**Hand-over after the visit to the farm-equipment hire firm**

They rent machines to growers by the day and want a battery-powered, radio-controlled, six-rotor crop-spraying drone for small fields and terraces. Hirers are often beginners. The drones will be landed hard, knocked in the van and hosed down every evening. We expect to build 1,000 a year.

What they need:

- 10 L of liquid, sprayed at 1.2 to 2 L/min over a strip at least 3 m wide.
- Power from the packs they already own: two six-cell 16 Ah packs in series (44.4 V), each 193 x 77 mm in plan and 2 kg. One charged pair must outlast a full tank at the lowest rate.
- At most 30 kg at take-off with liquid and packs. At most 14 kg empty and without packs, so that one person can lift it out of the van.
- Packed, it must fit a van bay of 1,100 x 1,000 mm, 650 mm high.
- One person makes it ready to fly by hand, without tools.
- For gusts, thrust of twice the loaded weight for at least 5 s.
- Electronics protected to IP65. Everything wetted must stand water-based pesticides.
- A filling opening at least 75 mm wide, for pouring from a can.
- A depot mechanic must be able to change a propeller, a motor or the landing gear with hand tools.

The maker builds light farm machinery in small series. It has no composites workshop, and its welding is done by hand at a single bench, so welds must be few.

---

## What 26 kg asks of each rotor

Liquid and packs weigh 14 kg. I aim for 12 kg of aircraft, which gives 26 kg at take-off, or 255 N. Each rotor then carries 42.5 N in hover and 85 N at twice the weight. I size the arms for the motor's full 108 N. For beginners' landings I take 3 g: 26 x 9.81 x 3 = 765 N on the skids. A nozzle must take a 50 N knock. At the bolt in its nylon rod socket that makes 50 x 0.247 = 12.4 N m on about 420 mm³, or 30 MPa of some 110.

## Six discs that have to fit a van

The propellers are 584 mm across. The rotors stand 703.5 mm from the centre and from each other, so neighbouring discs clear by 119.5 mm. Open, the aircraft measures 1,991 mm over opposite tips, so the arms must fold. Each has a fixed inner part and a 367 mm outer part, and its axis is 472 mm above the floor.

- Folded upward, the pod's nose would stand at 472 + 367 + 46 = 885 mm, far over 650 mm.
- Folded downward, the nozzle tips, 275 mm below the arm, would swing in under the tank to 62 mm from the centre, among the pump and its hoses.
- Folded sideways, all the same way round, the arms stay level and the nozzles keep pointing down.

I take the third. The pin stands 337 mm out and 32 mm beside the arm's axis. A swing of 112° brings each rotor to 447 mm from the centre, and a sprung fork on the next arm's hinge holds the tube. Packed size is about 980 x 870 x 573 mm. The penalty is an order of opening: every arm must be swung about 45° out before any is straightened.

## A joint without rattle

At full thrust the joint carries 108 N x 0.367 m = 39.6 N m. A hinge with a plain locking pin would depend on its bushes. Their 0.08 mm clearance over 24.8 mm becomes 0.08 / 24.8 x 367 = 1.2 mm up and down at the rotor.

Instead, the outer hinge's barrel lies in a half shell on the inner hinge, and a ribbed sleeve screws over both. Its mouth wedges on a 10° cone and presses the shell onto the barrel. Six turns of the 6 mm pitch lock it, and 1.5 mm of travel remains for wear. Under the thread the half shell alone has a section modulus of about 1,590 mm³, so 37.5 N m gives 24 MPa. Moist glass-filled nylon breaks at about 110 MPa, but the thread's notches, fatigue and creep in hot sun must still be worked out and tested.

## Tubes and plates in aluminium

Without a composites workshop, the arm tubes and frame plates are 7075-T6. The outer tube is 30 x 1 mm. At its cross-pin hole, 32.6 N m on 555 mm³ gives 59 MPa. The inner tube is 35 x 1.5 mm. At its bolt hole in the frame, 64 N m on 1,114 mm³ gives 58 MPa.

Two 2 mm plates sandwich the arm seats. Their mid-planes are 44 mm apart, so each takes 64 / 0.044 = 1,460 N in its own plane.

## Torque, current and blade pull

A direct-drive outer-rotor motor needs no gearbox. Hover takes about 1.2 N m against 1.6 N m rated. Full thrust takes about 3 N m against a 3.6 N m peak. Two 6900 bearings carry the shaft, and a clip under the lower one takes the upward pull.

Hover draws an estimated 87 A, or 3.9 kW at 44.4 V. For twice the weight I estimate 220 A, or 87 x 2.83 = 246 A if current rises with thrust to the power 1.5. The flight controller limits the sum to 270 A, and to 150 A after 10 s. The battery plug stands 280 A for 30 s.

A blade of about 33 g, centred 129 mm out, pulls 0.033 x 0.129 x 681² = 2.0 kN at 6,500 rpm. Its root is moulded round a brass eye, which turns on a steel bush. The bolt tightens on the bush, so a disc spring alone sets the folding friction.

## Tank below, packs on top

A tank on the frame would start at 495 mm and, with its 177 mm from floor to neck, reach 672 mm. That is too high. It hangs between the skids instead, and the packs lie in a bay on its top, strapped to a 156 mm wide plate. The filler looks up between the two front arms and has an 84 mm mouth.

The tank is rotation-moulded HDPE with a 3 mm wall. Its threaded inserts sit in blind pockets or in welded-on pads, so no screw can start a leak.

## From sump to strip

Four 110-015 flat-fan nozzles hang from the side and rear arms, with the outer two 1,407 mm apart. At 2 L/min each passes 0.5 L/min, which needs about 2.2 bar. The bought diaphragm pump gives 5 L/min open and 3.5 bar at most. A strainer and flow meter precede it. The 12 mm suction hose and 8 mm delivery hoses run outside the frame. Drip valves stop the nozzles when the pump stops.

## Skids for beginners

Each skid is one bent loop of 16 x 2 mm 6061 tube with one crossbar, so an aircraft has only four metal welds. The loop is aged after welding. On a level 3 g landing each leg takes 191 N at 140 mm sideways: 26.8 N m on 275 mm³, or 98 MPa. One skid landing first could double that to 196 MPa, under aged 6061's yield of about 275. The weaker weld zones must be worked out, and drop tests must follow.

## Tools that 1,000 aircraft can carry

Six arms make 6,000 pieces of a kind, enough for moulded hinges and die-cast pods. Both need draft and even walls, and the pods have cooling fins. The sleeve's thread is turned after moulding, which avoids an unscrewing core. Canopy and lower shell are vacuum-formed with sloping sides. Plates are laser-cut flat, and arm seats and leg saddles are sawn from extrusions. Motor hubs and bells are turned.

## Leads through a folding arm

Two 12 AWG leads and a signal lead run inside each arm, with a sleeved loop at the hinge. A distribution board between the plates feeds six motor plugs, each through its own fuse. Foam, grommets and rubber collars seal the body, which breathes through a membrane so that the barometers work. The speed controllers and lamp boards are potted.

## Building and repairing it

Motors, pods and arms are built aside. The inner arms are clamped between the plates and the outer arms pinned on. Shell, skids and tank follow from below, then the electronics deck and canopy from above.

Four screws release a propeller. A motor is changed together with the pod's upper half, after eight more screws and one plug, because that plug is too big for the slot in the pod's roof. A skid comes off at two clamps, once the tank's saddles on that side are open. The right one also carries the battery leads' tie and the antenna. A whole outer arm is slower, because its plug lies under the canopy and electronics deck.

## Check against the brief

- **10 L:** met by estimate, with about 5 % air above it. Check by filling.
- **1.2 to 2 L/min:** not shown. If the pump's pressure falls evenly with flow, 3.5 x (1 - 2 / 5) = 2.1 bar is left at 2 L/min, under the 2.2 bar needed. Its curve must be had, or a stronger pump. 1.2 L/min takes 0.8 bar, under such nozzles' usual 1 bar, so it needs 110-01 tips.
- **3 m strip:** to be tested in the rotors' wash.
- **The firm's packs:** to be tested. Their 193 mm length has 196 mm between the plate's two knobs, which the strap's 1.5 mm at each end fills, so the knobs must move apart to give play. The packs overhang the plate's rear edge by about 15 mm. A 7 AWG lead in the box, not in the model yet, is to join them in series and take the aircraft's plug. Its other ends are made to the plugs on the firm's packs, which the firm still has to name.
- **One pair per tank:** met by estimate. 10 / 1.2 = 8.3 min at 87 A is 12.1 Ah of 16 Ah.
- **30 kg and 14 kg:** met at an estimated 26 kg and 12 kg.
- **Van bay:** met, 980 x 870 x 573 mm.
- **Made ready by hand:** met. It takes 36 sleeve turns, the opening order must be learnt, and six blade holders must be slid off the blades and turned aside on their tubes.
- **Twice the weight for 5 s:** to be tested. The aircraft allows it for 10 s, but the firm's own packs must give up to 246 A, about 15 times their capacity.
- **IP65:** to be tested. Each pod has two 2.5 mm drain holes, so it relies on potting. Varnish alone is not dust-tight, so clear resin fills each lamp's lens and covers the back of its board, with the leads' joints, by 1 mm. The satellite receiver, flow meter and pump lie outside the shells, so they must be bought to IP65.
- **Pesticides:** to be tested. Tank, seals and nozzles are HDPE, EPDM and acetal, but the bought pump and hose fittings need soak tests, and the hoses' material has still to be named.
- **75 mm filler:** met, 84 mm.
- **Depot repairs:** met for propeller, motor and skid.

Other points stay open. The tank has no baffles, so slosh needs flight tests. Each controller limits its own current, but that does not stop a short in an arm's leads from starting a fire, so each pair is fused at the power board. A rotor takes 54 A at full thrust, which is 90 % of a 60 A fuse and 68 % of an 80 A one. I take 80 A, because a blown fuse stops a rotor. A weak short below 80 A can still burn, so the leads need separate sleeves inside the arm, which aren't drawn. A trial must show that the fuse breaks a dead short on the firm's packs.

Pulling the battery plug is the only hard stop, and it means reaching in between the propellers. The radio therefore has a guarded switch that stops all six rotors. A hung flight controller may go on sending pulses, so the receiver passes the stop straight to the 5 V power module, which shuts off until the plug is pulled. Without 5 V there are no pulses, and without pulses the speed controllers stop. A lost radio link must not trip it, since it drops an aircraft in flight. Both need a bench test.

design.py (build123d, millimetres) builds the pieces and their assembly, and ends with product, the parts list, where each made piece names the folder of its shop programs. Its other words: bodies: what moves as one, the first standing still; joins: how the copies of a body hold; joints: a tree, each at 0 in the pose drawn; stops: copies that meet at the end of a range; cables: drawn only; order: each copy with the way it comes from, and how far; show: about six seconds of the product at work; bends: pressed aside as the other moves; carries: the load of its use; yearly: how many are made in a year; spec: the ratings, loads, sizes and flows of such a product; drives: what moves each axis; tools: tool points with their payload; balances: it walks, flies, swims or balances. Part 1 of 4:

FILE: design.py
"""Six-rotor 10 L crop sprayer, folded for transport. The nose, with the filler, points to +x."""
import functools
import math

from build123d import *


# ---- Axes
ARM_Z = 472  # height of the arm tubes' axes
ARM_ANGLES = [30 + 60 * k for k in range(6)]
SPRAY_ARMS = (1, 2, 3, 4)  # the side and rear arms carry the nozzles: 1.2 to 2 L/min in all, at 0.8 to 2.2 bar
MAST_ARM = 4
REACH = 703.5  # centre to rotor, unfolded
PIN_X, PIN_Y = 337, 32  # the fold pin: along the arm, and beside it
FOLD, FOLD_ASIDE = 112, 45
PIVOT = 23  # rotor shaft to blade pivot
PROP_R, BLADE_SWING = 292, (189, 185)  # until the leading, or the trailing edge meets the hub

# ---- Clearance holes and the standard parts' sizes
M3_FREE, M4_FREE, M5_FREE = 3.4, 4.5, 5.5
CAP_HEAD = {3: (5.5, 3, 2.5), 4: (7, 4, 3)}  # ISO 4762: across, high, key
BUTTON_HEAD = {3: (5.7, 1.65, 2)}  # ISO 7380
LOCK_NUT = {3: (5.5, 2.4, 4), 4: (7, 3.2, 5), 5: (8, 4.7, 6.2)}  # ISO 10511: flats, hexagon, overall
THREAD_START = -45  # the angle at which the modelled threads begin
BEARING_BORE, BEARING_D, BEARING_W, BEARING_SPLIT = 10, 22, 6, 13.8  # 6900
INSERT_D, INSERT_L, INSERT_ROOM = {3: 4, 5: 6}, {3: 6, 5: 10}, 1.5  # brass heat-set inserts, and the room behind them

PLATE_T = 2
SEAT_H, SEAT_HALF, SEAT_L, SEAT_X, SEAT_GAP, SEAT_WALL = 21, 28, 44, 110, 0.3, 2.2
SEAT_BOLTS = [(x, y) for x in (-14, 14) for y in (-22.8, 22.8)]
BOTTOM_Z, TOP_Z = ARM_Z - SEAT_H - PLATE_T, ARM_Z + SEAT_H  # undersides of the two plates
PLATE_PLAN = (141, 33, 130, 17, 6)  # lobe radius and half width, scallop radius and half width, corner
OPENING_R = 64
BOARD_R, BOARD_T, BOARD_POST_R, BOARD_POST_H = 46, 2, 46, 12  # the board: centre to flat
BOARD_Z = BOTTOM_Z + PLATE_T + BOARD_POST_H
BOARD_POSTS = [(BOARD_POST_R * math.cos(math.radians(a)), BOARD_POST_R * math.sin(math.radians(a))) for a in range(0, 360, 60)]
LEAD_PADS, LEAD_D, LEAD_HOLE_D = [(-16, 12), (-16, -12)], 7.2, 5  # plus, minus; 7 AWG
AUX_SOCKETS = [(13, 9), (13, -9)]  # power module, pump
SOCKET_PITCH, SOCKET_SETBACK = 7.2, 8  # XT60PW: its pins, from each other and from the board's edge
FUSE_R = 31  # the board's centre to the motor fuses, which lie between the sockets
LEAD_PORT, PUMP_PORT, PORT_D = (-94, 0), (30, -62), 22
LEAD_WIRES = [(0, 4, LEAD_D), (0, -4, LEAD_D)]  # in their port: x, y, diameter
PORT_WIRES = [(0, -4.8, 3.5), (-1.9, -1.6, 2.5), (1.9, -1.6, 2.5), (-5, 4, 2), (5, 3, 2.5)]  # pump supply, flow meter, pump command, antenna, satellite receiver
POST_H = 10
SHELL_POSTS = [(120, 0), (-120, 0), (0, 66), (0, -66)]
DECK_L, DECK_W, DECK_T = 160, 112, 1.5
DECK_POSTS = [(x, y) for x in (-72, 72) for y in (-12, 12)]
DECK_Z = TOP_Z + PLATE_T + POST_H
DECK_PORT = (-48, 0)
CONTROLLER, CONTROLLER_AT = (72, 46, 17), (10, 0)
POWER_MODULE, POWER_MODULE_AT = (54, 26, 13), (5, 40)
RECEIVER, RECEIVER_AT = (46, 26, 12), (5, -40)
PAD_T = 2

# ---- Canopy and lower shell
SHELL_T = 1.5
CANOPY_PLAN = (157, 37, 142, 17, 16)
CANOPY_Z, CANOPY_DRAFT = 441, 3
DOME_TOP, DOME_R, SHOULDER_R = 542, 720, 7
SPINE_AXIS_Z = 468
SPINE = [(-122, 524), (-102, 537), (-85, 547), (-58, 557), (-10, 561.5), (55, 555), (95, 544), (136, 522)]
CANOPY_POST_R, CANOPY_POST_H = 116, 30
CANOPY_POSTS = [(CANOPY_POST_R * math.cos(math.radians(a)), CANOPY_POST_R * math.sin(math.radians(a))) for a in range(0, 360, 60)]
CANOPY_SEAT_Z = TOP_Z + PLATE_T + CANOPY_POST_H + SHELL_T
ARCH_D = 41
SEAL_X, SEAL_L, SEAL_NECK_L, SEAL_FLANGE_D = 147, 15, 10, 47
TRAY_Z, TRAY_H, TRAY_INSET = BOTTOM_Z - POST_H - SHELL_T, 13, 4
RIM_SEAL_Z, RIM_SEAL_H, RIM_SEAL_T, RIM_SEAL_INSET = TRAY_Z + TRAY_H - 5.5, 5, 4, TRAY_INSET + 0.9  # drawn into both walls, which stand 2.4 apart
WASHER_T, WASHER_SQUEEZED = 1, 0.8  # rubber, under the shells' screws
BREATHER_PORT, BREATHER_D, BREATHER_T = (0, 0), 32, 0.3  # a membrane on the lower shell's floor gives the barometers the outside pressure

# ---- Arms; x from the fold pin
INNER_D, INNER_WALL, INNER_FROM, INNER_TO = 35, 1.5, 84 - PIN_X, -19
OUTER_D, OUTER_WALL, OUTER_FROM = 30, 1, 8
POD_X = REACH - PIN_X
SOCKET_D, SOCKET_FROM, SOCKET_TO = 42, -75, 1.5
SOCKET_SCREWS, PAD_Z = (-62, -34), 22.5
LINER_X, LINER_L, LINER_R, LINER_WALL, LINER_RIB_R, LINER_RIB_W = sum(SOCKET_SCREWS) / 2, 38, INNER_D / 2 - INNER_WALL - 0.1, 1.2, 10.5, 7
WAY_D = 26  # cable way through the hinge
ARM_WIRES = [(5, -4, 4), (-5, -4, 4), (4, 2, 2)]  # plus, minus and signal in the tubes: y, z, diameter
THREAD_D, THREAD_PITCH, THREAD_DEPTH, THREAD_HALF, THREAD_FLANK, THREAD_FROM, THREAD_PLAY = 46, 6, 2, 1, 30, 13, 0.2  # the threads overlap by 1.8
THREAD_ROOT_R = 0.8
BARREL_D, BARREL_DRAFT, BARREL_END_D, BARREL_FROM, BARREL_TO, COLLAR_TO = 36, 0.5, 36.8, 2, 70, 61
TONGUE_TO, TONGUE_GAP = 49, 0.03  # the half shell lies on the barrel
LOCK_X, CONE_L, CONE_ANGLE, TAKE_UP = 14, 6, 10, 1.5  # the sleeve's mouth, screwed home on a self-locking cone, and its travel left for wear
LUG_GAP, LUG_TOP, LUG_R, KNUCKLE_H, KNUCKLE_R = 12.5, 20, 7.5, 11.5, 7
BUSH_D, BUSH_L, BUSH_FLANGE_D, BUSH_FLANGE_T = 8, 10, 12, 0.9
PIN_D, PIN_THREAD_D, PIN_THREAD_L, PIN_HEAD = 5.97, 5, 9.5, (10, 4.5, 3)  # ISO 7379 shoulder screw, 6 x 40
BUSH_BORE, BUSH_PRESS_D, PIN_HOLE_D = 6.05, BUSH_D + 0.08, 6
ARM_PIN_X = 65  # cross pin through barrel and tube
BUNG_X = POD_X - 116  # in the outer tube
SLEEVE_L, SLEEVE_D, SLEEVE_RIB_D, SLEEVE_RIBS, SLEEVE_BAND, SLEEVE_TRAVEL = 62, 51, 54, 28, 9, 36
SLEEVE_BORE, SLEEVE_ROOT_D, SLEEVE_THREAD_HALF, SLEEVE_RELIEF = THREAD_D - 2 * (THREAD_DEPTH - THREAD_PLAY), THREAD_D + 2 * THREAD_PLAY, 0.9, 9
SLEEVE_DEPTH = COLLAR_TO - LOCK_X + TAKE_UP
SLEEVE_X, LOCK_TURN = LOCK_X + SLEEVE_TRAVEL, 360 * SLEEVE_TRAVEL / THREAD_PITCH
CATCH_X, CATCH_T, CATCH_MOUTH, CATCH_STEM, CATCH_HOLES, EAR_T = POD_X - 100, 14, 24, 5.5, (74, 84), 4
CATCH_JAW, CATCH_BRIDGE = 6, 7
HOLDER_X, HOLDER_T, HOLDER_W, HOLDER_TOP, HOLDER_BORE = 117, 12, 86, 74, 27
HOLDER_SLIDE = HOLDER_X - LOCK_X - SLEEVE_L  # off the blades' tips, up to the locked sleeve
HOSE_CLIP_X, INNER_CLIP_X, HOSE_DROP, CLIP_W, CLIP_SCREW = 190, -120, 14, 12, 5.5

# ---- Motor pods; from the rotor's axis, at the height of the tube's
POD_R, POD_END, POD_NOSE, NOSE_HALF, NECK_HALF, POD_WALL = 35, -91, 46, 19, 17.5, 2.3
POD_TOP, POD_ROOF, POD_BED, POD_FLOOR, FIN_Z, FIN_PITCH = 12, 9.5, -7.5, -10, -16, 5  # outside, inside; inside, outside
TUBE_END, PEG_X = -46, -56
SEAM_GAP, SEAM_SEAL_T, SEAM_SEAL_W = 0.7, 1, 3  # between base and cover, and the foam in it
EAR_H, EAR_HALF = 6.5, 26
CLAMP_SCREWS = [(x, y) for x in (-82, -72) for y in (-21.5, 21.5)]
COVER_SCREWS = [(x, y) for x in (-15, 15) for y in (-26, 26)]
ROD_SCREWS = [(x, y) for x in (-10, 10) for y in (-10, 10)]
LAMP_Z, LAMP_W, LAMP_H = -8.5, 28, 9
LAMP_BOARD, LAMP_LEAD_Y = (LAMP_W - 1, LAMP_H - 1, 1), 11
BASE_THREAD = 7.5
PHASE_X, PHASE_D, PHASE_YS, PHASE_SLOT = -25.5, 4, (-6, 0, 6), (20, 7)  # 12 AWG
DRAINS, DRAIN_D = [(37.5, y) for y in (-9, 9)], 2.5  # in the lamp's well, the pod's lowest place
ESC_X, ESC_L, ESC_W, ESC_T = -1, 50, 42, 3
PHASE_PLUG_X, PHASE_PLUG_L, PHASE_SOCKET_L, PHASE_PLUG_W, PHASE_PLUG_H = 13, 9, 12, 20, 8
PILOT_D, HUB_D, HUB_FLANGE_D, HUB_TOP, HUB_PCD, HUB_THREAD, BEARING_SHOULDER_D = 26, 38, 42, 33, 32, 10, 19
PILOT_TURNED, HUB_SEAT_D, BEARING_SEAT_D = PILOT_D - 0.2, HUB_D - 0.06, BEARING_D - 0.01  # the seat: M7
PRELOAD_H = 0.5  # a wave washer under the bell's nose, 1 high when free
LOWER_BEARING_Z, UPPER_BEARING_Z = POD_ROOF, HUB_TOP - PRELOAD_H - BEARING_W
BEARING_SPACER_L = UPPER_BEARING_Z - LOWER_BEARING_Z - BEARING_W  # between the inner rings
STATOR_D, STATOR_Z, STATOR_H, SLOTS, POLES = 62, 15.5, 15, 24, 28
RING_D, RING_BORE, RING_Z, RING_TOP = 68, 65.6, 13, 32.5
BELL_D, BELL_TOP, BELL_T, BELL_BOSS_D, BELL_NOSE_D, BELL_VENTS, BELL_VENT_W = 69, 39, 2, 28, 13, 8, 8
BELL_GROOVES, BELL_GROOVE_W, BELL_GROOVE_DEPTH = (33.3, 34.9), 0.8, 0.6
BELL_UNDER, BELL_RIM_Z, BELL_INSIDE, BELL_SPIGOT_D = BELL_TOP - BELL_T, STATOR_Z + STATOR_H + 0.3, RING_BORE / 2 - 1.6, RING_BORE - 0.06
SHAFT_END, SHAFT_HEAD_D, SHAFT_HEAD_H, CLIP_Z, CLIP_GROOVE_D = 5.5, 13, 2.5, 7.95, 8
SHAFT_D, SHAFT_PRESS_D, SHAFT_HEAD_TURNED = BEARING_BORE - 0.01, BEARING_BORE + 0.03, SHAFT_HEAD_D - 0.04  # it slides into the bearings: g5
PROP_PCD, PROP_HOLE_D = 20, 3.2
PROP_SCREWS = [(PROP_PCD / 2 * math.cos(math.radians(a)), PROP_PCD / 2 * math.sin(math.radians(a))) for a in range(45, 360, 90)]
HUB_SCREWS = [(HUB_PCD / 2 * math.cos(math.radians(a)), HUB_PCD / 2 * math.sin(math.radians(a))) for a in range(45, 360, 90)]
YOKE_Z, YOKE_TOP, YOKE_R, BLOCK_HALF, PROP_PLATE_T = 48, 57, 9, 11, 2.5
ROOT_R, ROOT_T, THRUST_T, PIVOT_BUSH_D, PIVOT_BUSH_BORE = 11, 7.8, 0.5, 6, 4.1
DISC_SPRING = (6.2, 12.5, 0.35, 0.8)  # DIN 2093 C: bore, outside, thickness, free height. In its gap of 0.4 to 0.6 it presses with 120 to 160 N
EYE_D, EYE_L, EYE_GROOVE = 10, 8, (0.4, 2)  # the root's moulded-in bush, which takes the spring's force
PIVOT_BUSH_TURNED, PIVOT_BUSH_L = PIVOT_BUSH_D - 0.04, YOKE_TOP - YOKE_Z  # the bolt is tightened on the bush; the disc spring alone sets the friction, 0.15 N m
BLADE_Z = YOKE_Z + THRUST_T + EYE_L / 2
# Blade stations of the 23 x 8.8 inch propeller: span, leading edge, trailing edge, pitch angle, thickness
BLADE = [(5, 9.5, -9.5, 0, 6.2), (19, 11, -12, 5, 6), (33, 12.5, -17, 16, 5.6), (47, 15, -25, 21, 4.9), (61, 17, -30, 22, 4.4),
         (75, 17.5, -31, 20, 4.2), (103, 17, -29, 16, 3.8), (131, 16, -26, 13, 3.3), (159, 15, -22, 11, 2.9), (187, 14, -18, 9.5, 2.5),
         (215, 12.5, -14, 8.5, 2.1), (243, 10.5, -10.5, 7.5, 1.8), (257, 8.5, -8.5, 7, 1.6), (PROP_R - PIVOT, 3, -6, 7, 1.3)]

# ---- Drop rods and nozzles
ROD_D, ROD_WALL, ROD_TOP, ROD_L = 16, 1, FIN_Z - 3, 195
ROD_SOCKET_L, ROD_FLANGE_D, ROD_FLANGE_T, ROD_BOLT_Z, ROD_SOCKET_R = 48, 37, 4, -28, 10.4
HOSE_ENTRY_Z, HOSE_SLOT_L, HOSE_SLOT_W = -88, 18, 8
NOZZLE_Z, VALVE_Z, NOZZLE_END, NOZZLE_SCREW_Z = ROD_TOP - ROD_L, -17, -40, 18  # valve, end and screw: from the rod's end
NOZZLE_BOSS, TIP_FLANGE_T = ROD_D / 2 + 6, 2

# ---- Skids
SKID_D, SKID_WALL, SKID_BEND_R = 16, 2, 40
SKID_Z, BAR_Z, RAIL_Z = 16, 266, 424  # runner, crossbar, top rail
SPLAY, RAKE = 19, 15  # outward, and fore and aft
BAR_Y, BAR_HALF, RAIL_END = 151, 182, 36
BAR_END = BAR_HALF - 3
SKID_Y = BAR_Y + (BAR_Z - SKID_Z) * math.tan(math.radians(SPLAY))
RAIL_Y = BAR_Y - (RAIL_Z - BAR_Z) * math.tan(math.radians(SPLAY))
BAR_V, RAIL_V = ((z - SKID_Z) / math.cos(math.radians(SPLAY)) for z in (BAR_Z, RAIL_Z))  # up the skid's plane
RUNNER_HALF, RAIL_HALF = (BAR_HALF + (BAR_V - v) * math.tan(math.radians(RAKE)) for v in (0, RAIL_V))
LEG_CLAMP_X, LEG_CLAMP_L, LEG_CLAMP_HALF, LEG_BOLT_Y, LEG_CAP_H = 55, 26, 17, 12.3, 11
LEG_WINDOW = (LEG_CLAMP_L + 3, 2 * LEG_CLAMP_HALF + 3)  # in the lower shell
LEG_SEAL_T, LEG_SEAL_H = 2, 5  # foam tape, which the window squeezes to 1.5
FOOT_X, FOOT_L, FOOT_R, FOOT_SCREW = 141, 36, 14, 12.3

# ---- Tank
TANK_WALL, TANK_EDGE_R = 3, 9
TANK_BOTTOM, TANK_DECK, TANK_RIM, TANK_BELT, TANK_HALF = 147, 283, 302, 245, 139  # 10 L leave 5 % of air, all of it open to the cap's vent
TANK_SIDE = [(-123, TANK_RIM), (-161, 238), (-84, TANK_BOTTOM), (116, TANK_BOTTOM), (168, 174), (168, 280), (142, TANK_RIM)]
TANK_PLAN = [(-175, 98), (-118, TANK_HALF), (122, TANK_HALF), (180, 92)]
TANK_SECTION = [(TANK_HALF - 3, TANK_RIM), (TANK_HALF, TANK_BELT), (128, 174), (50, TANK_BOTTOM)]
RECESS_X, RECESS_HALF, RIM_FROM, STEP_Z = 115, 82, -86, 293
FILLER_X, FILLER_DECK, NOSE_R = 224, 292, 59
NECK_D, NECK_TOP, NECK_WALL, NECK_HOLE_D, NECK_FLANGE_D, NECK_FLANGE_T = 95, 324, 3, 92, 101, 2
CAP_PITCH, CAP_THREAD_H, CAP_THREAD_HALF, CAP_FLANK, CAP_PLAY, CAP_RELIEF, CAP_RUN_OUT = 6, 2.3, 1.25, 15, 0.25, 9, 1.5  # the threads overlap by 2
NECK_CORE_D = NECK_D - 2 * CAP_THREAD_H
MOUTH_D = NECK_CORE_D - 2 * NECK_WALL
SUMP_X, SUMP_R, SUMP_Z = 155, 38, 137
OUTLET_D, OUTLET_PITCH, OUTLET_L, STRAINER_D, STRAINER_L = 27, 2, 11.5, 23, 30  # the strainer comes out with the outlet, from below
BOSS_D, BOSS_FLANGE_D, BOSS_FLANGE_T, BOSS_L = 35, 44, 3, 10
TANK_CLAMP_X, TANK_PAD_Y = 59, BAR_Y - SKID_D / 2
TANK_CLAMP_W, TANK_CLAMP_T, TANK_CLAMP_GAP = 16, 4, 0.4  # the screws draw the saddle down on the inserts, and so squeeze the crossbar
TANK_CLAMP_SCREWS, SPARE_INSERT = [(x, z) for x in (-4, 4) for z in (-14.5, 14.5)], (0, -25)
TANK_PAD_W, TANK_PAD_T, TANK_PAD_ENDS, TANK_PAD_WALL = 28, 8, (-39, 26), 2.5  # its ends: from the crossbar
TANK_SEAT_Y = TANK_PAD_Y - TANK_PAD_T
CAP_D, CAP_BORE, CAP_ROOT_D, CAP_Z, CAP_T, VENT_D = 100, NECK_CORE_D + 2 * CAP_PLAY, NECK_D + 2 * CAP_PLAY, 303, 3, 5
GASKET_SHEET, GASKET_T, GASKET_SEAT_D, GASKET_SEAT_H = 2, 1.6, CAP_BORE - 0.6, 1.3  # as cut, and squeezed
OUTLET_Z, TETHER_Z = SUMP_Z - BOSS_FLANGE_T - GASKET_T, FILLER_DECK + NECK_FLANGE_T
RING_H, RING_WALL, RING_EYE_X, RING_EAR, RING_WINDOW = CAP_Z - TETHER_Z - 0.6, 2.8, NECK_D / 2 + 8, 3.6, (30, 4)
BATTERY_PLATE_L, BATTERY_PLATE_W, BATTERY_PLATE_X, KNOB_X = 196, 156, 14, (-109, 104)
KNOB_D = 17  # two 193 x 77 packs lie side by side between the knobs
KNOB_SLOT_L, LOOP_SLOT_L, SPACER_HOLE_D = 10.5, 4.2, 6.5  # in battery plate, strap loops and pump plate: room for the tank's shrinkage
STRAP_W, STRAP_T, STRAP_SLOTS, STRAP_SLOT_W = 25, 1.5, (-55, 58), 4
LOOP_Y, LOOP_SCREW_X = 108, 18
PUMP_X, PUMP_Z, PUMP_PLATE_Z, PUMP_PORT_X, PUMP_PORT_Z = 25, 113, 139.5, -23, -8
PUMP_SCREWS = [(x, y) for x in (-40, 0) for y in (-14, 14)]
PUMP_PADS = [(x, y) for x in (-41, 41) for y in (-29, 29)]
PUMP_PAD_T, PUMP_PAD_D, PUMP_PAD_BORE, PUMP_WASHER_T, SPACER_D, SPACER_L = 6, 16, 7.5, 0.8, 5, TANK_BOTTOM - PUMP_PLATE_Z  # the pads are squeezed to 5.5
ELBOW_Z, METER_HEADING, NIPPLE_H = 88, 230, 11
PUMP_PLUG_AT, PUMP_PLUG_WAY, PUMP_PLUG_L = (90, -30, 66), (-0.7, 0, -0.7), 40

# ---- Mast, antenna, battery plug
MAST_D, MAST_L, PUCK_D = 10, 64, 56
MAST_FLANGE_D, MAST_FLANGE_T, MAST_BOSS_D, MAST_BOSS_H, MAST_FLOOR = 38, 3, 14, 11, 1.5
ANTENNA_AT = (-LEG_CLAMP_X, -128)
PLUG_AT, PLUG_WAY, PLUG_PITCH, TIE_Z, TIE_L = (-200, -140, 311), (-0.72, -0.35, -0.6), 12, 368, 24

ON_BASE = (Align.CENTER, Align.CENTER, Align.MIN)
UNDER_TOP = (Align.CENTER, Align.CENTER, Align.MAX)
ALONG_X, ALONG_Y, FLIP = Rot(0, 90, 0), Rot(-90, 0, 0), Rot(180, 0, 0)  # where a piece's z points: +x, +y, -z


def tan(degrees):
    return math.tan(math.radians(degrees))


def outline(points, plane=Plane.XY, radius=0):
    """A closed polygon on a plane, its corners rounded if asked."""
    area = sum(a[0] * b[1] - a[1] * b[0] for a, b in zip(points, [*points[1:], points[0]]))
    with BuildSketch(plane) as sketch:
        Polygon(*(points if area > 0 else points[::-1]), align=None)
        if radius:
            fillet(sketch.vertices(), radius)
    return sketch.sketch


def turned(points):
    """Half section (r, z) of a round piece."""
    return outline(points, Plane.XZ)


def turned_x(points):
    """Half section (x, r) of a round piece along x."""
    return outline(points, Plane.XY)


def both_sides(points):
    """Half an outline (x, y), and its mirror image in y."""
    return [*points, *((x, -y) for x, y in reversed(points))]


def both_ways(points):
    """Half an outline (x, y), and its mirror image in x."""
    return [*points, *((-x, y) for x, y in reversed(points))]


def thread_groove(root, depth, half, flank, radius=0):
    """Section (r, z) of a thread's groove, from half its width at the root and its flanks' angle. The depth of an inside thread is negative."""
    over = depth + math.copysign(0.4, depth)
    with BuildSketch(Plane.XZ) as section:
        add(outline(both_sides([(root, half), (root + over, half + abs(over) * tan(flank))])))
        if radius:
            fillet(section.vertices().group_by(Axis.X)[0], radius)
    return section.sketch


def thread_turns(groove, pitch, start, turns):
    """The groove of a right-hand thread about z."""
    half = Edge.make_helix(pitch, pitch / 2, groove.face().center().X)
    path = Wire([half.moved(Pos(0, 0, k * pitch / 2) * Rot(0, 0, 180 * k)) for k in range(round(2 * turns))])
    return Solid.sweep(groove.face(), path, is_frenet=True).moved(Pos(0, 0, start) * Rot(0, 0, THREAD_START))


# ---- Where the links stand
ARMS = [Pos(0, 0, ARM_Z) * Rot(0, 0, a) for a in ARM_ANGLES]
HINGES = [arm * Pos(PIN_X, 0, 0) for arm in ARMS]
FOLDED = Pos(0, -PIN_Y, 0) * Rot(0, 0, -FOLD) * Pos(0, PIN_Y, 0)
OUTERS = [hinge * FOLDED for hinge in HINGES]
PODS = [outer * Pos(POD_X, 0, 0) for outer in OUTERS]
CATCH = Pos(-PIN_X, 0, 0) * Rot(0, 0, 60) * Pos(PIN_X, 0, 0) * FOLDED * Pos(CATCH_X, 0, 0)  # on a hinge: where the arm behind lies
EAR_HOLES = [tuple((CATCH * Pos(0, -y, 0)).position)[:2] for y in CATCH_HOLES]
SIDES = [Rot(0, 0, 0), Rot(0, 0, 180)]  # right, left
SKIDS = [side * Pos(0, -SKID_Y, SKID_Z) * Rot(90 - SPLAY, 0, 0) for side in SIDES]
LEG_CLAMPS = [side * Pos(x, -RAIL_Y, RAIL_Z) for side in SIDES for x in (-LEG_CLAMP_X, LEG_CLAMP_X)]
TANK_CLAMPS = [side * Pos(x, -TANK_PAD_Y, BAR_Z) * Rot(90, 0, 0) for side in SIDES for x in (-TANK_CLAMP_X, TANK_CLAMP_X)]
PUMP = Pos(PUMP_X, 0, PUMP_Z)
LOOP_SCREWS = [(x, y) for y in (-LOOP_Y, LOOP_Y) for x in (-LOOP_SCREW_X, LOOP_SCREW_X)]
TANK_INSERTS = {3: [*(Pos(PUMP_X + x, y, TANK_BOTTOM) * FLIP for x, y in PUMP_PADS), *(Pos(x, y, TANK_RIM) for x, y in LOOP_SCREWS)],
                5: [Pos(x, 0, TANK_DECK) for x in KNOB_X]}  # z points out of the tank
PAD_INSERTS = [*TANK_CLAMP_SCREWS, SPARE_INSERT]


# ======== Canopy and lower shell
def star(lobe_r, lobe_half, scallop_r, scallop_half, corner):
    """The body's plan: a lobe at each arm and a scallop between."""
    sector = [(0, lobe_r, -lobe_half), (0, lobe_r, lobe_half), (30, scallop_r, -scallop_half), (30, scallop_r, scallop_half)]
    corners = [Vector(x, y).rotate(Axis.Z, arm + turn) for arm in ARM_ANGLES for turn, x, y in sector]
    return outline([(p.X, p.Y) for p in corners], radius=corner)


def shell_plan(inset, z):
    with BuildSketch(Plane.XY.offset(z)) as plan:
        add(star(*CANOPY_PLAN))
        if inset:
            offset(amount=-inset)
    return plan.sketch


@functools.cache
def canopy_form(inset, below=0):
    """The canopy as a solid, inset under its skin and carried on below its rim."""
    with BuildPart() as form:
        extrude(shell_plan(inset - below * tan(CANOPY_DRAFT), CANOPY_Z - below), DOME_TOP + 2 - CANOPY_Z + below, taper=CANOPY_DRAFT)
        with Locations(Location((0, 0, DOME_TOP - DOME_R), (90, 0, 0))):
            Sphere(DOME_R - inset, rotation=(0, 0, -90), mode=Mode.INTERSECT)
        fillet(form.faces().filter_by(GeomType.SPHERE).edges(), SHOULDER_R - inset)
        crest = Edge.make_spline([(x, z - SPINE_AXIS_Z) for x, z in SPINE])
        points = [crest @ (k / 12) + (crest % (k / 12)).rotate(Axis.Z, -90) * inset for k in range(13)]
        with BuildSketch(Plane(Location((0, 0, SPINE_AXIS_Z), (15, 0, 0)))):  # the spine
            with BuildLine():
                Spline(points)
                Polyline(points[-1], (points[-1].X, 0), (points[0].X, 0), points[0])
            make_face()
        revolve(axis=Axis((0, 0, SPINE_AXIS_Z), (1, 0, 0)), revolution_arc=150)
        with Locations([(x, y, CANOPY_SEAT_Z - inset) for x, y in CANOPY_POSTS]):  # dimples for the screws
            Cone(4.5 + inset * tan(20), 4.5 + inset * tan(20) + 25 * tan(40), 25, align=ON_BASE, mode=Mode.SUBTRACT)
    return form.part


def make_canopy():
    with BuildPart() as canopy:
        add(canopy_form(0))
        add(canopy_form(SHELL_T, 2), mode=Mode.SUBTRACT)
        for angle in ARM_ANGLES:  # an arch over each arm
            with BuildSketch(Plane.YZ.rotated((0, 0, angle)).offset(SEAL_X - 5)):
                with Locations((0, ARM_Z - 30)):
                    SlotCenterToCenter(60, ARCH_D, rotation=90)
            extrude(amount=25, mode=Mode.SUBTRACT)
        with Locations([(x, y, CANOPY_SEAT_Z) for x, y in CANOPY_POSTS]):
            Cylinder(M3_FREE / 2, 8, mode=Mode.SUBTRACT)
    return canopy.part


@functools.cache
def tray_form(inset, above=0):
    """The lower shell as a solid: a shallow tray that nests in the canopy's rim."""
    with BuildPart() as form:
        extrude(shell_plan(TRAY_INSET + inset - above * tan(5), TRAY_Z + TRAY_H + above), -(TRAY_H + above - inset), taper=5)
        fillet(form.faces().sort_by(Axis.Z)[0].edges(), 4 - inset)
    return form.part


def make_lower_shell():
    with BuildPart() as shell:
        add(tray_form(0))
        add(tray_form(SHELL_T, 2), mode=Mode.SUBTRACT)
        with BuildSketch(Plane.XY.offset(TRAY_Z - 1)):
            with Locations([(at.position.X, at.position.Y) for at in LEG_CLAMPS]):
                RectangleRounded(*LEG_WINDOW, 3)
            with Locations(LEAD_PORT, PUMP_PORT, BREATHER_PORT):
                Circle(PORT_D / 2)
            with Locations(SHELL_POSTS):
                Circle(M3_FREE / 2)
        extrude(amount=SHELL_T + 2, mode=Mode.SUBTRACT)
    return shell.part


def make_arm_seal():
    """A collar on the tube, along z; its square foot, toward +x, fills the canopy's arch and presses on the lower shell's rim."""
    bore, neck, flange = INNER_D / 2 - 0.7, ARCH_D / 2 + 0.3, SEAL_FLANGE_D / 2
    with BuildPart() as seal:
        with BuildSketch():
            Circle(neck)
            Rectangle(ARM_Z - TRAY_Z - TRAY_H + 0.7, 2 * neck, align=(Align.MIN, Align.CENTER))
        extrude(amount=SEAL_NECK_L)
        revolve(turned([(0, SEAL_NECK_L), (flange, SEAL_NECK_L), (flange - 0.5, SEAL_NECK_L + 2.5), (bore + 2, SEAL_L), (0, SEAL_L)]), Axis.Z)
        Cylinder(bore, SEAL_L, align=ON_BASE, mode=Mode.SUBTRACT)
    return seal.part


# ======== Tank
def block(side, plan, section, grow):
    """What three outlines (xz, xy, yz) have in common, each grown by so much."""
    with BuildPart() as part:
        for points, plane, mode in ((side, Plane.XZ, Mode.ADD), (plan, Plane.XY, Mode.INTERSECT), (section, Plane.YZ, Mode.INTERSECT)):
            with BuildSketch(plane):
                add(outline(points))
                offset(amount=grow, kind=Kind.INTERSECTION)
            extrude(amount=500, both=True, mode=mode)
    return part.part


def rounded_block(side, plan, section, radius, grow):
    """Such a block with all its edges rounded."""
    with BuildPart() as part:
        add(block(side, plan, section, -radius))
        offset(amount=radius + grow)
    return part.part


def box_outline(a0, a1, b0, b1):
    return [(a0, b0), (a1, b0), (a1, b1), (a0, b1)]


@functools.cache
def tank_nose(inset):
    """The round prow under the filler."""
    with BuildPart() as nose:
        ConvexPolyhedron([(FILLER_X, 0, 274), (FILLER_X - 1, 0, 300), (163, 0, 212), *((100, y, z) for y in (-23, 23) for z in (218, 300))])
        offset(amount=NOSE_R - inset)
        split(bisect_by=Plane.XY.offset(FILLER_DECK - inset), keep=Keep.BOTTOM)
        fillet(nose.faces().sort_by(Axis.Z)[-1].edges(), 7 - inset)
        extrude(outline(box_outline(0, RECESS_X + 14, 190, 300), Plane.XZ), 100, both=True, mode=Mode.SUBTRACT)
    return nose.part


@functools.cache
def tank_form(inset):
    """The closed tank as it leaves the mould, as a solid, inset under its skin."""
    wide, high = box_outline(-300, 300, -200, 200), TANK_RIM + 30
    with BuildPart() as form:
        add(block(TANK_SIDE, both_sides(TANK_PLAN), both_ways(TANK_SECTION), -TANK_EDGE_R))
        battery_bay = block([(-250, TANK_DECK), (RECESS_X, TANK_DECK), (RECESS_X + 21, high), (-250, high)], wide, both_ways([(RECESS_HALF + 21, high), (RECESS_HALF, TANK_DECK)]), TANK_EDGE_R)
        rear_step = block([(-250, STEP_Z), (RIM_FROM - 14, STEP_Z), (RIM_FROM + 50, high), (-250, high)], wide, box_outline(-190, 190, 0, 400), TANK_EDGE_R)
        add([battery_bay, rear_step], mode=Mode.SUBTRACT)
        offset(amount=TANK_EDGE_R - inset)
        rear, front = STRAP_SLOTS
        strap_way = rounded_block([(rear - 10, TANK_DECK - 4), (front + 10, TANK_DECK - 4), (front + 40, TANK_DECK + 14), (rear - 40, TANK_DECK + 14)], wide,
                                  both_ways([(STRAP_W / 2 + 33, TANK_DECK + 14), (STRAP_W / 2 + 3, TANK_DECK - 4)]), 2, inset)
        add(strap_way, mode=Mode.SUBTRACT)
        flute = rounded_block(box_outline(-100, 100, 190, high), both_ways([(52, TANK_HALF + 12), (36, TANK_HALF - 7)]), box_outline(0, 200, 0, 400), 3, inset)
        seat = rounded_block(box_outline(-150, 150, 190, high), both_ways([(100, TANK_HALF + 12), (TANK_CLAMP_X + TANK_PAD_W / 2 + 2, TANK_SEAT_Y)]), box_outline(0, 200, 0, 400), 3, inset)
        for side in SIDES:
            add([seat.moved(side), flute.moved(side)], mode=Mode.SUBTRACT)
        add(tank_nose(inset))
        fillet(form.edges(Select.NEW), 2 + inset)
        with BuildPart(mode=Mode.PRIVATE) as sump:
            with Locations((SUMP_X, 0, SUMP_Z + inset)):
                Cone(SUMP_R - inset, SUMP_R + 3 - inset, 70, rotation=(0, 0, 180), align=ON_BASE)
            fillet(sump.edges().sort_by(Axis.Z)[0], 6 - inset)
        add(sump.part)
        fillet(form.edges(Select.NEW), 2 + inset)
        for d, places in TANK_INSERTS.items():  # blind pockets on pins in the mould: the wall closes round them
            with BuildPart(mode=Mode.PRIVATE) as pocket:
                Cylinder(INSERT_D[d] / 2 + inset, 2 * (INSERT_L[d] + INSERT_ROOM + inset))
                if inset:
                    fillet(pocket.edges().sort_by(Axis.Z)[0], inset)
            add([pocket.part.moved(at) for at in places], mode=Mode.SUBTRACT)
    return form.part


def make_tank():
    with BuildPart() as tank:
        add(tank_form(0))
        add(tank_form(TANK_WALL), mode=Mode.SUBTRACT)
        with Locations((FILLER_X, 0, FILLER_DECK)):
            Cylinder(NECK_HOLE_D / 2, 4 * TANK_WALL, mode=Mode.SUBTRACT)
        with Locations((SUMP_X, 0, SUMP_Z)):
            Cylinder(BOSS_D / 2, 4 * TANK_WALL, mode=Mode.SUBTRACT)
    return tank.part


# ======== Skids
def make_skid_loop():
    with BuildPart() as loop:
        with BuildLine() as path:
            FilletPolyline((RAIL_END, RAIL_V), (RAIL_HALF, RAIL_V), (RUNNER_HALF, 0), (-RUNNER_HALF, 0), (-RAIL_HALF, RAIL_V), (-RAIL_END, RAIL_V), radius=SKID_BEND_R)
        with BuildSketch(Plane((RAIL_END, RAIL_V, 0), z_dir=(1, 0, 0))):
            Circle(SKID_D / 2)
            Circle(SKID_D / 2 - SKID_WALL, mode=Mode.SUBTRACT)
        sweep(path=path.line)
        with Locations([Location((x, RAIL_V, 0), (SPLAY - 90, 0, 0)) for x in (-LEG_CLAMP_X, LEG_CLAMP_X)]):
            Cylinder(M4_FREE / 2, 2 * SKID_D, mode=Mode.SUBTRACT)  # upright once the skid is splayed
    return loop.part


def make_crossbar():
    with BuildPart() as bar:
        with BuildSketch(Plane.YZ):
            Circle(SKID_D / 2)
            Circle(SKID_D / 2 - SKID_WALL, mode=Mode.SUBTRACT)
        extrude(amount=BAR_END, both=True)
        for way in (-1, 1):  # coped to the legs
            with Locations(Pos(way * BAR_HALF, 0, 0) * Rot(0, 0, way * RAKE) * ALONG_Y):
                Cylinder(SKID_D / 2, 3 * SKID_D, mode=Mode.SUBTRACT)
        with Locations(Pos(0, -SKID_D / 2, 0) * ALONG_Y):
            Cylinder(1.5, SKID_D / 2, mode=Mode.SUBTRACT)  # vent for welding
    return bar.part


def make_foot_half():
    """Half a rubber foot: its flat face on z = 0, the runner along x."""
    half, bore = FOOT_L / 2, SKID_D / 2 - 0.4  # the screws squeeze it on the runner
    rings = [(half, bore), (half, FOOT_R - 2.5), (half - 1, FOOT_R - 1.5), (half - 4, FOOT_R - 1.2), (half - 5, FOOT_R - 2.2), (half - 6, FOOT_R - 0.6), (5.5, FOOT_R), (4.8, FOOT_R - 0.8), (4, FOOT_R)]
    with BuildPart() as foot:
        revolve(turned_x(both_ways(rings)), Axis.X, 180)
        with BuildSketch():
            RectangleRounded(24, 2 * SKID_Z, 3)
        extrude(amount=3.5, taper=3)
        Cylinder(bore, FOOT_L, rotation=(0, 90, 0), mode=Mode.SUBTRACT)
        with Locations([(0, y, 3.5) for y in (-FOOT_SCREW, FOOT_SCREW)]):
            Cone(3.5, 4, 12, align=ON_BASE, mode=Mode.SUBTRACT)
            Cylinder(M3_FREE / 2, 10, mode=Mode.SUBTRACT)
    return foot.part


# ======== Folding joint
def thread_grooves(turns):
    """The lock thread's groove, along x."""
    groove = thread_groove(THREAD_D / 2 - THREAD_DEPTH, THREAD_DEPTH, THREAD_HALF, THREAD_FLANK, THREAD_ROOT_R)
    return thread_turns(groove, THREAD_PITCH, THREAD_FROM - THREAD_PITCH / 2, turns).moved(ALONG_X)


def barrel_r(x):
    return BARREL_D / 2 + (x - BARREL_FROM) * tan(BARREL_DRAFT)


def cone_r(x):
    """The cone on which the sleeve's mouth wedges."""
    return SLEEVE_ROOT_D / 2 + (LOCK_X + CONE_L - x) * tan(CONE_ANGLE)


def lug_plan():
    with BuildSketch() as plan:
        Polygon((-27, -3), (-27, -20), (-5, -PIN_Y - 5.4), (SOCKET_TO, -PIN_Y), (SOCKET_TO, -3), align=None)
        with Locations((0, -PIN_Y)):
            Circle(LUG_R)
    return plan.sketch


def lug():
    """The upper lug: a floor, ribs, and a cored eye."""
    with BuildPart() as part:
        extrude(Plane.XY.offset(LUG_GAP) * lug_plan(), LUG_TOP - LUG_GAP, taper=1)
        for pocket in ([(-25, -8), (-25, -19), (-19, -23.7), (-19, -8)], [(-17, -8), (-17, -25.3), (-5.8, -34.3), (-5.8, -29), (-9.5, -8)], [(-7.5, -8), (-4, -27.8), (-0.5, -26.4), (-0.5, -8)]):
            extrude(outline(pocket, Plane.XY.offset(LUG_TOP), 0.8), 3 + LUG_GAP - LUG_TOP, taper=2, mode=Mode.SUBTRACT)
        with Locations((0, -PIN_Y, LUG_GAP)):
            Cone(PIN_HOLE_D / 2 - 0.35, PIN_HOLE_D / 2 - 0.2, LUG_TOP - LUG_GAP, align=ON_BASE, mode=Mode.SUBTRACT)
    return part.part


def inner_hinge_moulding():
    """Socket for the inner tube, two lugs for the pin, a threaded half shell with a cone at its root, and an ear for the catch."""
    socket, crest, cone_from, cone_to = SOCKET_D / 2, THREAD_D / 2, LOCK_X - TAKE_UP, LOCK_X + CONE_L - TAKE_UP
    root, tip = ((x, barrel_r(x) + TONGUE_GAP) for x in (SOCKET_TO, TONGUE_TO))
    with BuildPart() as hinge:
        revolve(turned_x([root, tip, (TONGUE_TO, crest - 1.5), (TONGUE_TO - 1, crest), (cone_from, crest), (cone_from, socket - 1), (SOCKET_TO, socket - 1)]), Axis.X)
        add(thread_grooves(8), mode=Mode.SUBTRACT)
        revolve(turned_x([(SOCKET_TO, socket - 1.5), (cone_to, socket - 1.5), (cone_to, cone_r(cone_to)), (cone_from, cone_r(cone_from)), (cone_from - 6, socket), (SOCKET_TO, socket)]), Axis.X)
        split(bisect_by=Plane.XZ, keep=Keep.BOTTOM)
        revolve(turned_x([(SOCKET_FROM, 0), (SOCKET_TO, 0), (SOCKET_TO, socket), (SOCKET_FROM + 1, socket), (SOCKET_FROM, socket - 1)]), Axis.X)
        (x0, y0), (x1, y1) = EAR_HOLES
        add([lug(), lug().mirror(Plane.XY)])
        extrude(outline([(x0 + 7, 15), (x0 + 4.5, y0 + 6.5), (x1 - 5, y1 + 4), (x1 - 14, 15)], radius=3), EAR_T / 2, both=True)
        with Locations([(x, 0, socket - 2) for x in SOCKET_SCREWS]):
            Cone(4.6, 4.2, PAD_Z - socket + 2, align=ON_BASE)
        with Locations((LINER_X, 0, socket - 3)):
            Cone(7.6, 7.2, PAD_Z - socket + 3, align=ON_BASE)
        bore = INNER_D / 2 + 0.05
        revolve(turned_x([(SOCKET_FROM, 0), (SOCKET_FROM, bore + 0.55), (INNER_TO, bore), (INNER_TO, bore - 1.3), (SOCKET_TO, bore - 1.5), (SOCKET_TO, 0)]), Axis.X, mode=Mode.SUBTRACT)
    return hinge.part


def make_inner_hinge():
    with BuildPart() as hinge:
        add(inner_hinge_moulding())
        with Locations((0, -PIN_Y, 0)):
            Cylinder(PIN_HOLE_D / 2, 3 * LUG_TOP, mode=Mode.SUBTRACT)
        with Locations(EAR_HOLES):
            Cylinder(M3_FREE / 2, 2 * EAR_T, mode=Mode.SUBTRACT)
        with Locations([(x, 0, PAD_Z) for x in SOCKET_SCREWS]):
            Cylinder(M3_FREE / 2, 16, mode=Mode.SUBTRACT)
        with Locations([Pos(x, 0, 0) * ALONG_Y for x in SOCKET_SCREWS]):
            Cylinder(M3_FREE / 2, SOCKET_D + 1, mode=Mode.SUBTRACT)
    return hinge.part


def outer_hinge_moulding():
    """Barrel on the outer tube, with the knuckle and the other half of the thread."""
    barrel, end, crest = BARREL_D / 2, BARREL_END_D / 2, THREAD_D / 2
    with BuildPart() as hinge:
        revolve(turned_x([(THREAD_FROM, 0), (THREAD_FROM, crest - 1), (THREAD_FROM + 1, crest), (COLLAR_TO - 0.5, crest), (COLLAR_TO, crest - 0.5), (COLLAR_TO, 0)]), Axis.X)
        add(thread_grooves(9), mode=Mode.SUBTRACT)
        Box(TONGUE_TO + 0.5, THREAD_D, 2 * THREAD_D, align=(Align.MIN, Align.MIN, Align.CENTER), mode=Mode.SUBTRACT)  # room for the half shell
        with BuildSketch():
            Polygon((BARREL_FROM + 0.7, -PIN_Y), (6, -PIN_Y - 3.4), (THREAD_FROM - 1, -23), (THREAD_FROM - 1, -10), (BARREL_FROM + 0.7, -10), align=None)
            with Locations((0, -PIN_Y)):
                Circle(KNUCKLE_R)
        extrude(amount=KNUCKLE_H, both=True, taper=1)
        for way in (1, -1):
            extrude(outline([(5.2, -15), (5.2, -27.5), (7, -27.5), (9.4, -22.5), (9.4, -15)], Plane.XY.offset(way * KNUCKLE_H), 0.7), KNUCKLE_H - 1.5, dir=(0, 0, -way), taper=1, mode=Mode.SUBTRACT)
            with Locations(Pos(0, -PIN_Y, 0) * Rot(90 - way * 90, 0, 0)):
                Cone(BUSH_D / 2 - 0.4, BUSH_D / 2 - 0.2, KNUCKLE_H, align=ON_BASE, mode=Mode.SUBTRACT)
        revolve(turned_x([(BARREL_FROM, 0), (BARREL_FROM, barrel - 0.6), *((x, barrel_r(x)) for x in (BARREL_FROM + 0.6, TONGUE_TO + 1)), (COLLAR_TO - 1, end), (BARREL_TO - 1, end),
                          (BARREL_TO, end - 1), (BARREL_TO, 0)]), Axis.X)
        with BuildPart(mode=Mode.PRIVATE) as waffle:  # shallow pockets between ribs, on the side that the half shell covers
            with BuildSketch(Plane.XZ.offset(-barrel - 1)):
                with Locations((27, 0)), GridLocations(14, 10.5, 3, 3):
                    RectangleRounded(11.5, 8.5, 1.5)
            extrude(amount=13, taper=2)
            Cylinder(barrel - 1, 4 * BARREL_TO, rotation=(0, 90, 0), mode=Mode.SUBTRACT)
        add(waffle.part, mode=Mode.SUBTRACT)
        bore = OUTER_D / 2 + 0.05
        revolve(turned_x([(BARREL_FROM, 0), (BARREL_FROM, WAY_D / 2), (OUTER_FROM, WAY_D / 2 + 0.2), (OUTER_FROM, bore), (BARREL_TO, bore + 0.55), (BARREL_TO, 0)]), Axis.X, mode=Mode.SUBTRACT)
        for start, count, first in ((OUTER_FROM + 2, 7, 108), (TONGUE_TO, 8, -84)):  # flutes for the glue, which core out the wall under the thread
            with BuildSketch(Plane.YZ.offset(start)):
                with PolarLocations(bore - 0.6 + (start - OUTER_FROM) * tan(0.5), count, first, 24 * count):
                    Rectangle(2.8, 3.6)
            extrude(amount=BARREL_TO - start, taper=-0.5, mode=Mode.SUBTRACT)
    return hinge.part


def make_outer_hinge():
    with BuildPart() as hinge:
        add(outer_hinge_moulding())
        with Locations((0, -PIN_Y, 0)):
            Cylinder(BUSH_D / 2, 3 * KNUCKLE_H, mode=Mode.SUBTRACT)
        with Locations((ARM_PIN_X, 0, 0)):
            Cylinder(1.5, 2 * BARREL_D, mode=Mode.SUBTRACT)
    return hinge.part


def sleeve_moulding():
    """Its mouth at z = 0; the bore has stock for the lathe."""
    wall, band, bore, tail = SLEEVE_D / 2, SLEEVE_RIB_D / 2, SLEEVE_BORE / 2 - 0.15, BARREL_END_D / 2 + 0.2
    with BuildPart() as sleeve:
        revolve(turned([(cone_r(LOCK_X) - 0.2, 0), (band + 0.1, 0), (band, SLEEVE_BAND - 1), (wall + 0.2, SLEEVE_BAND), (wall - 0.2, SLEEVE_DEPTH + 1), (wall - 3.5, SLEEVE_DEPTH + 6), (OUTER_D / 2 + 4.5, SLEEVE_L),
                        (OUTER_D / 2 + 0.2, SLEEVE_L), (OUTER_D / 2 + 0.3, SLEEVE_L - 2.5), (tail, SLEEVE_L - 4.5), (tail + 0.2, SLEEVE_DEPTH + 0.3), (bore - 0.4, SLEEVE_DEPTH + 0.3), (bore, CONE_L + 1.5),
                        (SLEEVE_ROOT_D / 2 - 0.2, CONE_L)]), Axis.Z)
        with BuildPart(mode=Mode.PRIVATE) as rib:
            with BuildSketch(Plane.XY.offset(SLEEVE_BAND - 2)):
                with Locations((band - 1.7, 0)):
                    Rectangle(3, 3)
            extrude(amount=SLEEVE_DEPTH - SLEEVE_BAND - 2, taper=0.7)
        with PolarLocations(0, SLEEVE_RIBS):
            add(rib.part)
    return sleeve.part


def make_lock_sleeve():
    """Screwed home, its mouth wedges the half shell down on the barrel, and the flanks draw both halves of the thread together."""
    bore, root, relief = SLEEVE_BORE / 2, SLEEVE_ROOT_D / 2, SLEEVE_DEPTH - SLEEVE_RELIEF
    groove = thread_groove(root, -THREAD_DEPTH, SLEEVE_THREAD_HALF, THREAD_FLANK)
    with BuildPart() as room:  # the thread is turned, not unscrewed from a core
        revolve(turned([(0, -1), (cone_r(LOCK_X - 1), -1), (root + 0.02, CONE_L), (bore, CONE_L + 1.2), (bore, relief), (root + 0.1, relief), (root + 0.1, SLEEVE_DEPTH), (0, SLEEVE_DEPTH)]), Axis.Z)
        add(thread_turns(groove, THREAD_PITCH, THREAD_FROM - LOCK_X, 7.5))
    with BuildPart() as sleeve:
        add(sleeve_moulding())
        add(room.part, mode=Mode.SUBTRACT)
    return sleeve.part


def catch_plan():
    """The catch seen along the tube that it holds: a fork with flared lips on a trussed stem. The fork opens to +x."""
    end, ring = CATCH_HOLES[1] + 5.5, OUTER_D / 2
    with BuildSketch() as plan:
        Polygon(*both_sides([(-end, CATCH_STEM), (-CATCH_HOLES[0] + 10, CATCH_STEM), (-6, ring + CATCH_JAW), (7, ring + 3), (18, ring + 6), (19.5, ring + 3), (10.5, CATCH_MOUTH / 2), (5, CATCH_MOUTH / 2)]), align=None)
        Circle(ring, mode=Mode.SUBTRACT)
        Polygon(*both_sides([(-38, 7.5), (2.5 - ring - CATCH_BRIDGE, 11), (-ring - CATCH_BRIDGE, 3.5)])[::-1], align=None, mode=Mode.SUBTRACT)
        Polygon(*both_sides([(-64, 2.7), (-41, 7)])[::-1], align=None, mode=Mode.SUBTRACT)
        with Locations((-end, 0)):
            Rectangle(2 * (end - CATCH_HOLES[0] + 7), EAR_T + 0.2, mode=Mode.SUBTRACT)
    return plan.sketch


def catch_moulding():
    with BuildPart() as catch:
        extrude(catch_plan(), CATCH_T / 2, both=True, taper=0.6)
    return catch.part


def make_arm_catch():
    with BuildPart() as catch:
        add(catch_moulding())
        with Locations([Location((-x, 0, 0), (90, 0, 0)) for x in CATCH_HOLES]):
            Cylinder(M3_FREE / 2, 3 * CATCH_STEM, mode=Mode.SUBTRACT)
    return catch.part


# ======== Motor pod
def pod_plan(inset=0):
    with BuildSketch() as plan:
        Circle(POD_R - inset)
        add(outline(box_outline(POD_END, 0, -NECK_HALF + inset, NECK_HALF - inset)))
        add(outline(box_outline(0, POD_NOSE - inset, -NOSE_HALF + inset, NOSE_HALF - inset)))
        fillet(plan.vertices().filter_by_position(Axis.X, -POD_R, 0), 42 + inset)
        fillet(plan.vertices().filter_by_position(Axis.X, 20, POD_R), 6 + inset)
        fillet(plan.vertices().group_by(Axis.X)[-1], 4.5 - inset)
    return plan.sketch


def pod_clamp(way):
    """Half the tube clamp with its ears, above the parting (1) or below it (-1)."""
    with BuildPart() as clamp:
        revolve(turned_x([(POD_END + 0.1, 0), (POD_END + 1, NECK_HALF - 0.2), (-POD_R - 4, NECK_HALF - 0.2), (-POD_R - 1.5, 0)]), Axis.X, way * 180)
        extrude(outline(box_outline(-88, -66, -EAR_HALF, EAR_HALF), radius=4), way * EAR_H, taper=3)
    return clamp.part

def screw_bosses():
    """Round the cover's screws, tied to the wall."""
    with BuildSketch() as plan:
        for x, y in COVER_SCREWS:
            SlotCenterPoint((1.1 * x, 1.1 * y), (x, y), 6)
    return plan.sketch


def tube_seat():
    with BuildPart() as seat:
        revolve(turned_x([(POD_END - 1, 0), (POD_END - 1, OUTER_D / 2), (TUBE_END, OUTER_D / 2), (TUBE_END + 0.1, OUTER_D / 2 - 2), (-POD_R - 6.5, OUTER_D / 2 - 2), (-POD_R - 4.5, 0)]), Axis.X)
    return seat.part


def pod_base_casting():
    with BuildPart() as base:
        extrude(pod_plan(), POD_TOP, taper=2)
        add(pod_clamp(1))
        extrude(outline([(POD_R + 2, POD_TOP + 0.1), (POD_NOSE + 1, 6), (POD_NOSE + 1, POD_TOP + 0.1)], Plane.XZ), POD_R, both=True, mode=Mode.SUBTRACT)  # the lamp's hood slopes
        with BuildPart(mode=Mode.PRIVATE) as room:
            extrude(pod_plan(POD_WALL), POD_ROOF, taper=3)
            fillet(room.edges().group_by(Axis.Z)[-1], 0.8)
            split(bisect_by=Plane((POD_R + 1, 0, POD_ROOF), z_dir=(3, 0, 5)), keep=Keep.BOTTOM)
            split(bisect_by=Plane((TUBE_END + POD_WALL, 0, 0), z_dir=(-1, 0, 0.06)), keep=Keep.BOTTOM)
            extrude(screw_bosses(), POD_ROOF, taper=-3, mode=Mode.SUBTRACT)
        add([room.part, tube_seat()], mode=Mode.SUBTRACT)
        with Locations((PEG_X, 0, OUTER_D / 2 + 0.5)):
            Cone(1.75, 1.95, 1.5, align=UNDER_TOP)  # clocks the pod on the tube
        with BuildSketch():  # only the screws' bosses bear on the cover
            Rectangle(-3 * POD_END, 3 * POD_R)
            Circle(POD_R - SEAM_SEAL_W - 0.2, mode=Mode.SUBTRACT)
        extrude(amount=SEAM_GAP, mode=Mode.SUBTRACT)
        with BuildSketch(Plane.XY.offset(POD_ROOF)):
            Circle(PILOT_D / 2)
            with Locations((PHASE_X, 0)):
                SlotOverall(*PHASE_SLOT, rotation=90)
        extrude(amount=POD_TOP - POD_ROOF, mode=Mode.SUBTRACT)
    return base.part


def make_pod_base():
    with BuildPart() as base:
        add(pod_base_casting())
        with Locations([(x, y, POD_TOP) for x, y in HUB_SCREWS]):
            Cylinder(M3_FREE / 2, 8, mode=Mode.SUBTRACT)
        with Locations(CLAMP_SCREWS):
            Cylinder(M3_FREE / 2, 3 * EAR_H, mode=Mode.SUBTRACT)
        with Locations(COVER_SCREWS):
            Cylinder(1.5, BASE_THREAD, align=ON_BASE, mode=Mode.SUBTRACT)  # M3
    return base.part


def lamp_window(end):
    """The opening for the lens, as far as x = end: it widens outward."""
    start = POD_NOSE - 4.2
    with BuildPart() as window:
        with BuildSketch(Plane.YZ.offset(start)):
            with Locations((0, LAMP_Z)):
                RectangleRounded(LAMP_W - 0.1, LAMP_H - 0.1, 1)
        extrude(amount=end - start, taper=-1)
    return window.part


def pod_cover_casting():
    lamp_from = POD_R - 2
    with BuildPart() as cover:
        extrude(pod_plan(), FIN_Z, taper=2)
        with BuildSketch(Plane.XZ):  # the gaps between the fins
            with Locations([(x + FIN_PITCH / 2, POD_FLOOR) for x in range(POD_END + 1, lamp_from - 3, FIN_PITCH)]):
                Polygon((-1.7, -8), (1.7, -8), (1.3, 0), (-1.3, 0), align=None)
            fillet(vertices().group_by(Axis.Y)[-1], 0.8)
        extrude(amount=POD_R, both=True, mode=Mode.SUBTRACT)
        add(pod_clamp(-1))
        with Locations([(x, y, FIN_Z) for x, y in ROD_SCREWS]):
            Cone(3, 3.3, POD_FLOOR - FIN_Z, align=ON_BASE)
        with BuildPart(mode=Mode.PRIVATE) as room:
            extrude(pod_plan(POD_WALL), POD_BED, taper=3)
            extrude(outline(box_outline(lamp_from + 0.5, POD_NOSE - 3, -NOSE_HALF + 3, NOSE_HALF - 3), Plane.XY.offset(POD_BED), 2), FIN_Z + 2.3 - POD_BED, taper=3)
            split(bisect_by=Plane((TUBE_END + POD_WALL, 0, 0), z_dir=(-1, 0, -0.06)), keep=Keep.BOTTOM)
            extrude(screw_bosses(), POD_BED, taper=-3, mode=Mode.SUBTRACT)
        add([room.part, tube_seat(), lamp_window(POD_NOSE + 1)], mode=Mode.SUBTRACT)
        with Locations([(x, y, POD_FLOOR) for x, y in COVER_SCREWS]):
            Cone(4.4, 3.9, 10, align=UNDER_TOP, mode=Mode.SUBTRACT)
    return cover.part


def make_pod_cover():
    with BuildPart() as cover:
        add(pod_cover_casting())
        with Locations(COVER_SCREWS):
            Cylinder(M3_FREE / 2, -2 * FIN_Z, mode=Mode.SUBTRACT)
        with Locations(CLAMP_SCREWS + ROD_SCREWS):
            Cylinder(1.5, -2 * FIN_Z, mode=Mode.SUBTRACT)  # M3
        with Locations([(x, y, FIN_Z) for x, y in DRAINS]):
            Cylinder(DRAIN_D / 2, 8, mode=Mode.SUBTRACT)
    return cover.part


def make_pod_gasket():
    """A strip of foam round the seam, from the tube back to the tube."""
    with BuildPart() as gasket:
        extrude(pod_plan(), SEAM_SEAL_T)
        extrude(pod_plan(SEAM_SEAL_W + 0.1), SEAM_SEAL_T, mode=Mode.SUBTRACT)
        split(bisect_by=Plane.YZ.offset(PEG_X))
    return gasket.part


def make_phase_grommet():
    """Fills the slot in the pod's roof from below, and grips the motor's leads."""
    length, width = PHASE_SLOT
    with BuildPart() as grommet:
        with BuildSketch():
            SlotOverall(length + 0.6, width + 0.6, rotation=90)
        extrude(amount=POD_TOP - POD_ROOF, taper=1)
        with BuildSketch():
            SlotOverall(length + 3, width + 3, rotation=90)
        extrude(amount=-1.2)
        with Locations([(0, y) for y in PHASE_YS]):
            Cylinder(PHASE_D / 2, 8, mode=Mode.SUBTRACT)
    return grommet.part


# ======== Blades
def blade_line(station, t, hand):
    """The point of a blade's camber line at the share t of the chord, from the leading edge."""
    x, lead, trail, angle, _ = station
    y = lead + t * (trail - lead)
    return Vector(x, hand * y, y * tan(angle) + min(angle, 7) * 0.02 * (lead - trail) * (t * (1 - t) - 0.12))


def blade_section(station, hand):
    shares = [(k / 7) ** 2 for k in range(8)]
    half = [Vector(0, 0, (station[4] - 0.5) * 1.3 * math.sqrt(t) * (1 - t) + 0.45 * math.sqrt(t)) for t in shares]
    upper, lower = ([blade_line(station, t, hand) + h * way for t, h in zip(shares, half)] for way in (1, -1))
    return Face(Wire([Edge.make_spline(upper[::-1] + lower[1:], parameters=list(range(15))), Edge.make_line(lower[-1], upper[-1])]))


def blade_eye(bore):
    out, half, (deep, wide) = EYE_D / 2, EYE_L / 2, EYE_GROOVE
    with BuildPart() as eye:
        revolve(turned(both_sides([(bore / 2, half), (out, half), (out, wide / 2), (out - deep, wide / 2)])), Axis.Z)
    return eye.part


def make_blade_eye():
    return blade_eye(PIVOT_BUSH_D)


def blade(hand):
    """A blade along +x from its pivot; hand 1 turns anticlockwise, seen from above."""
    with BuildPart() as part:
        for way in (1, -1):
            with Locations(Rot(90 - way * 90, 0, 0)):
                Cone(ROOT_R, ROOT_R - 0.05, ROOT_T / 2, rotation=(0, 0, 180), align=ON_BASE)
        ramp = both_sides([(x, ROOT_T / 2 + (EYE_D / 4 - x) * tan(14)) for x in (-ROOT_R - 1, ROOT_R + 1)])
        extrude(outline(ramp, Plane.XZ), 2 * ROOT_R, both=True, mode=Mode.INTERSECT)  # the root's faces run down into the neck
        loft([blade_section(station, hand) for station in BLADE])
        add(blade_eye(0), mode=Mode.SUBTRACT)
    return part.part


def make_blade_ccw():
    return blade(1)


def make_blade_cw():
    return blade(-1)
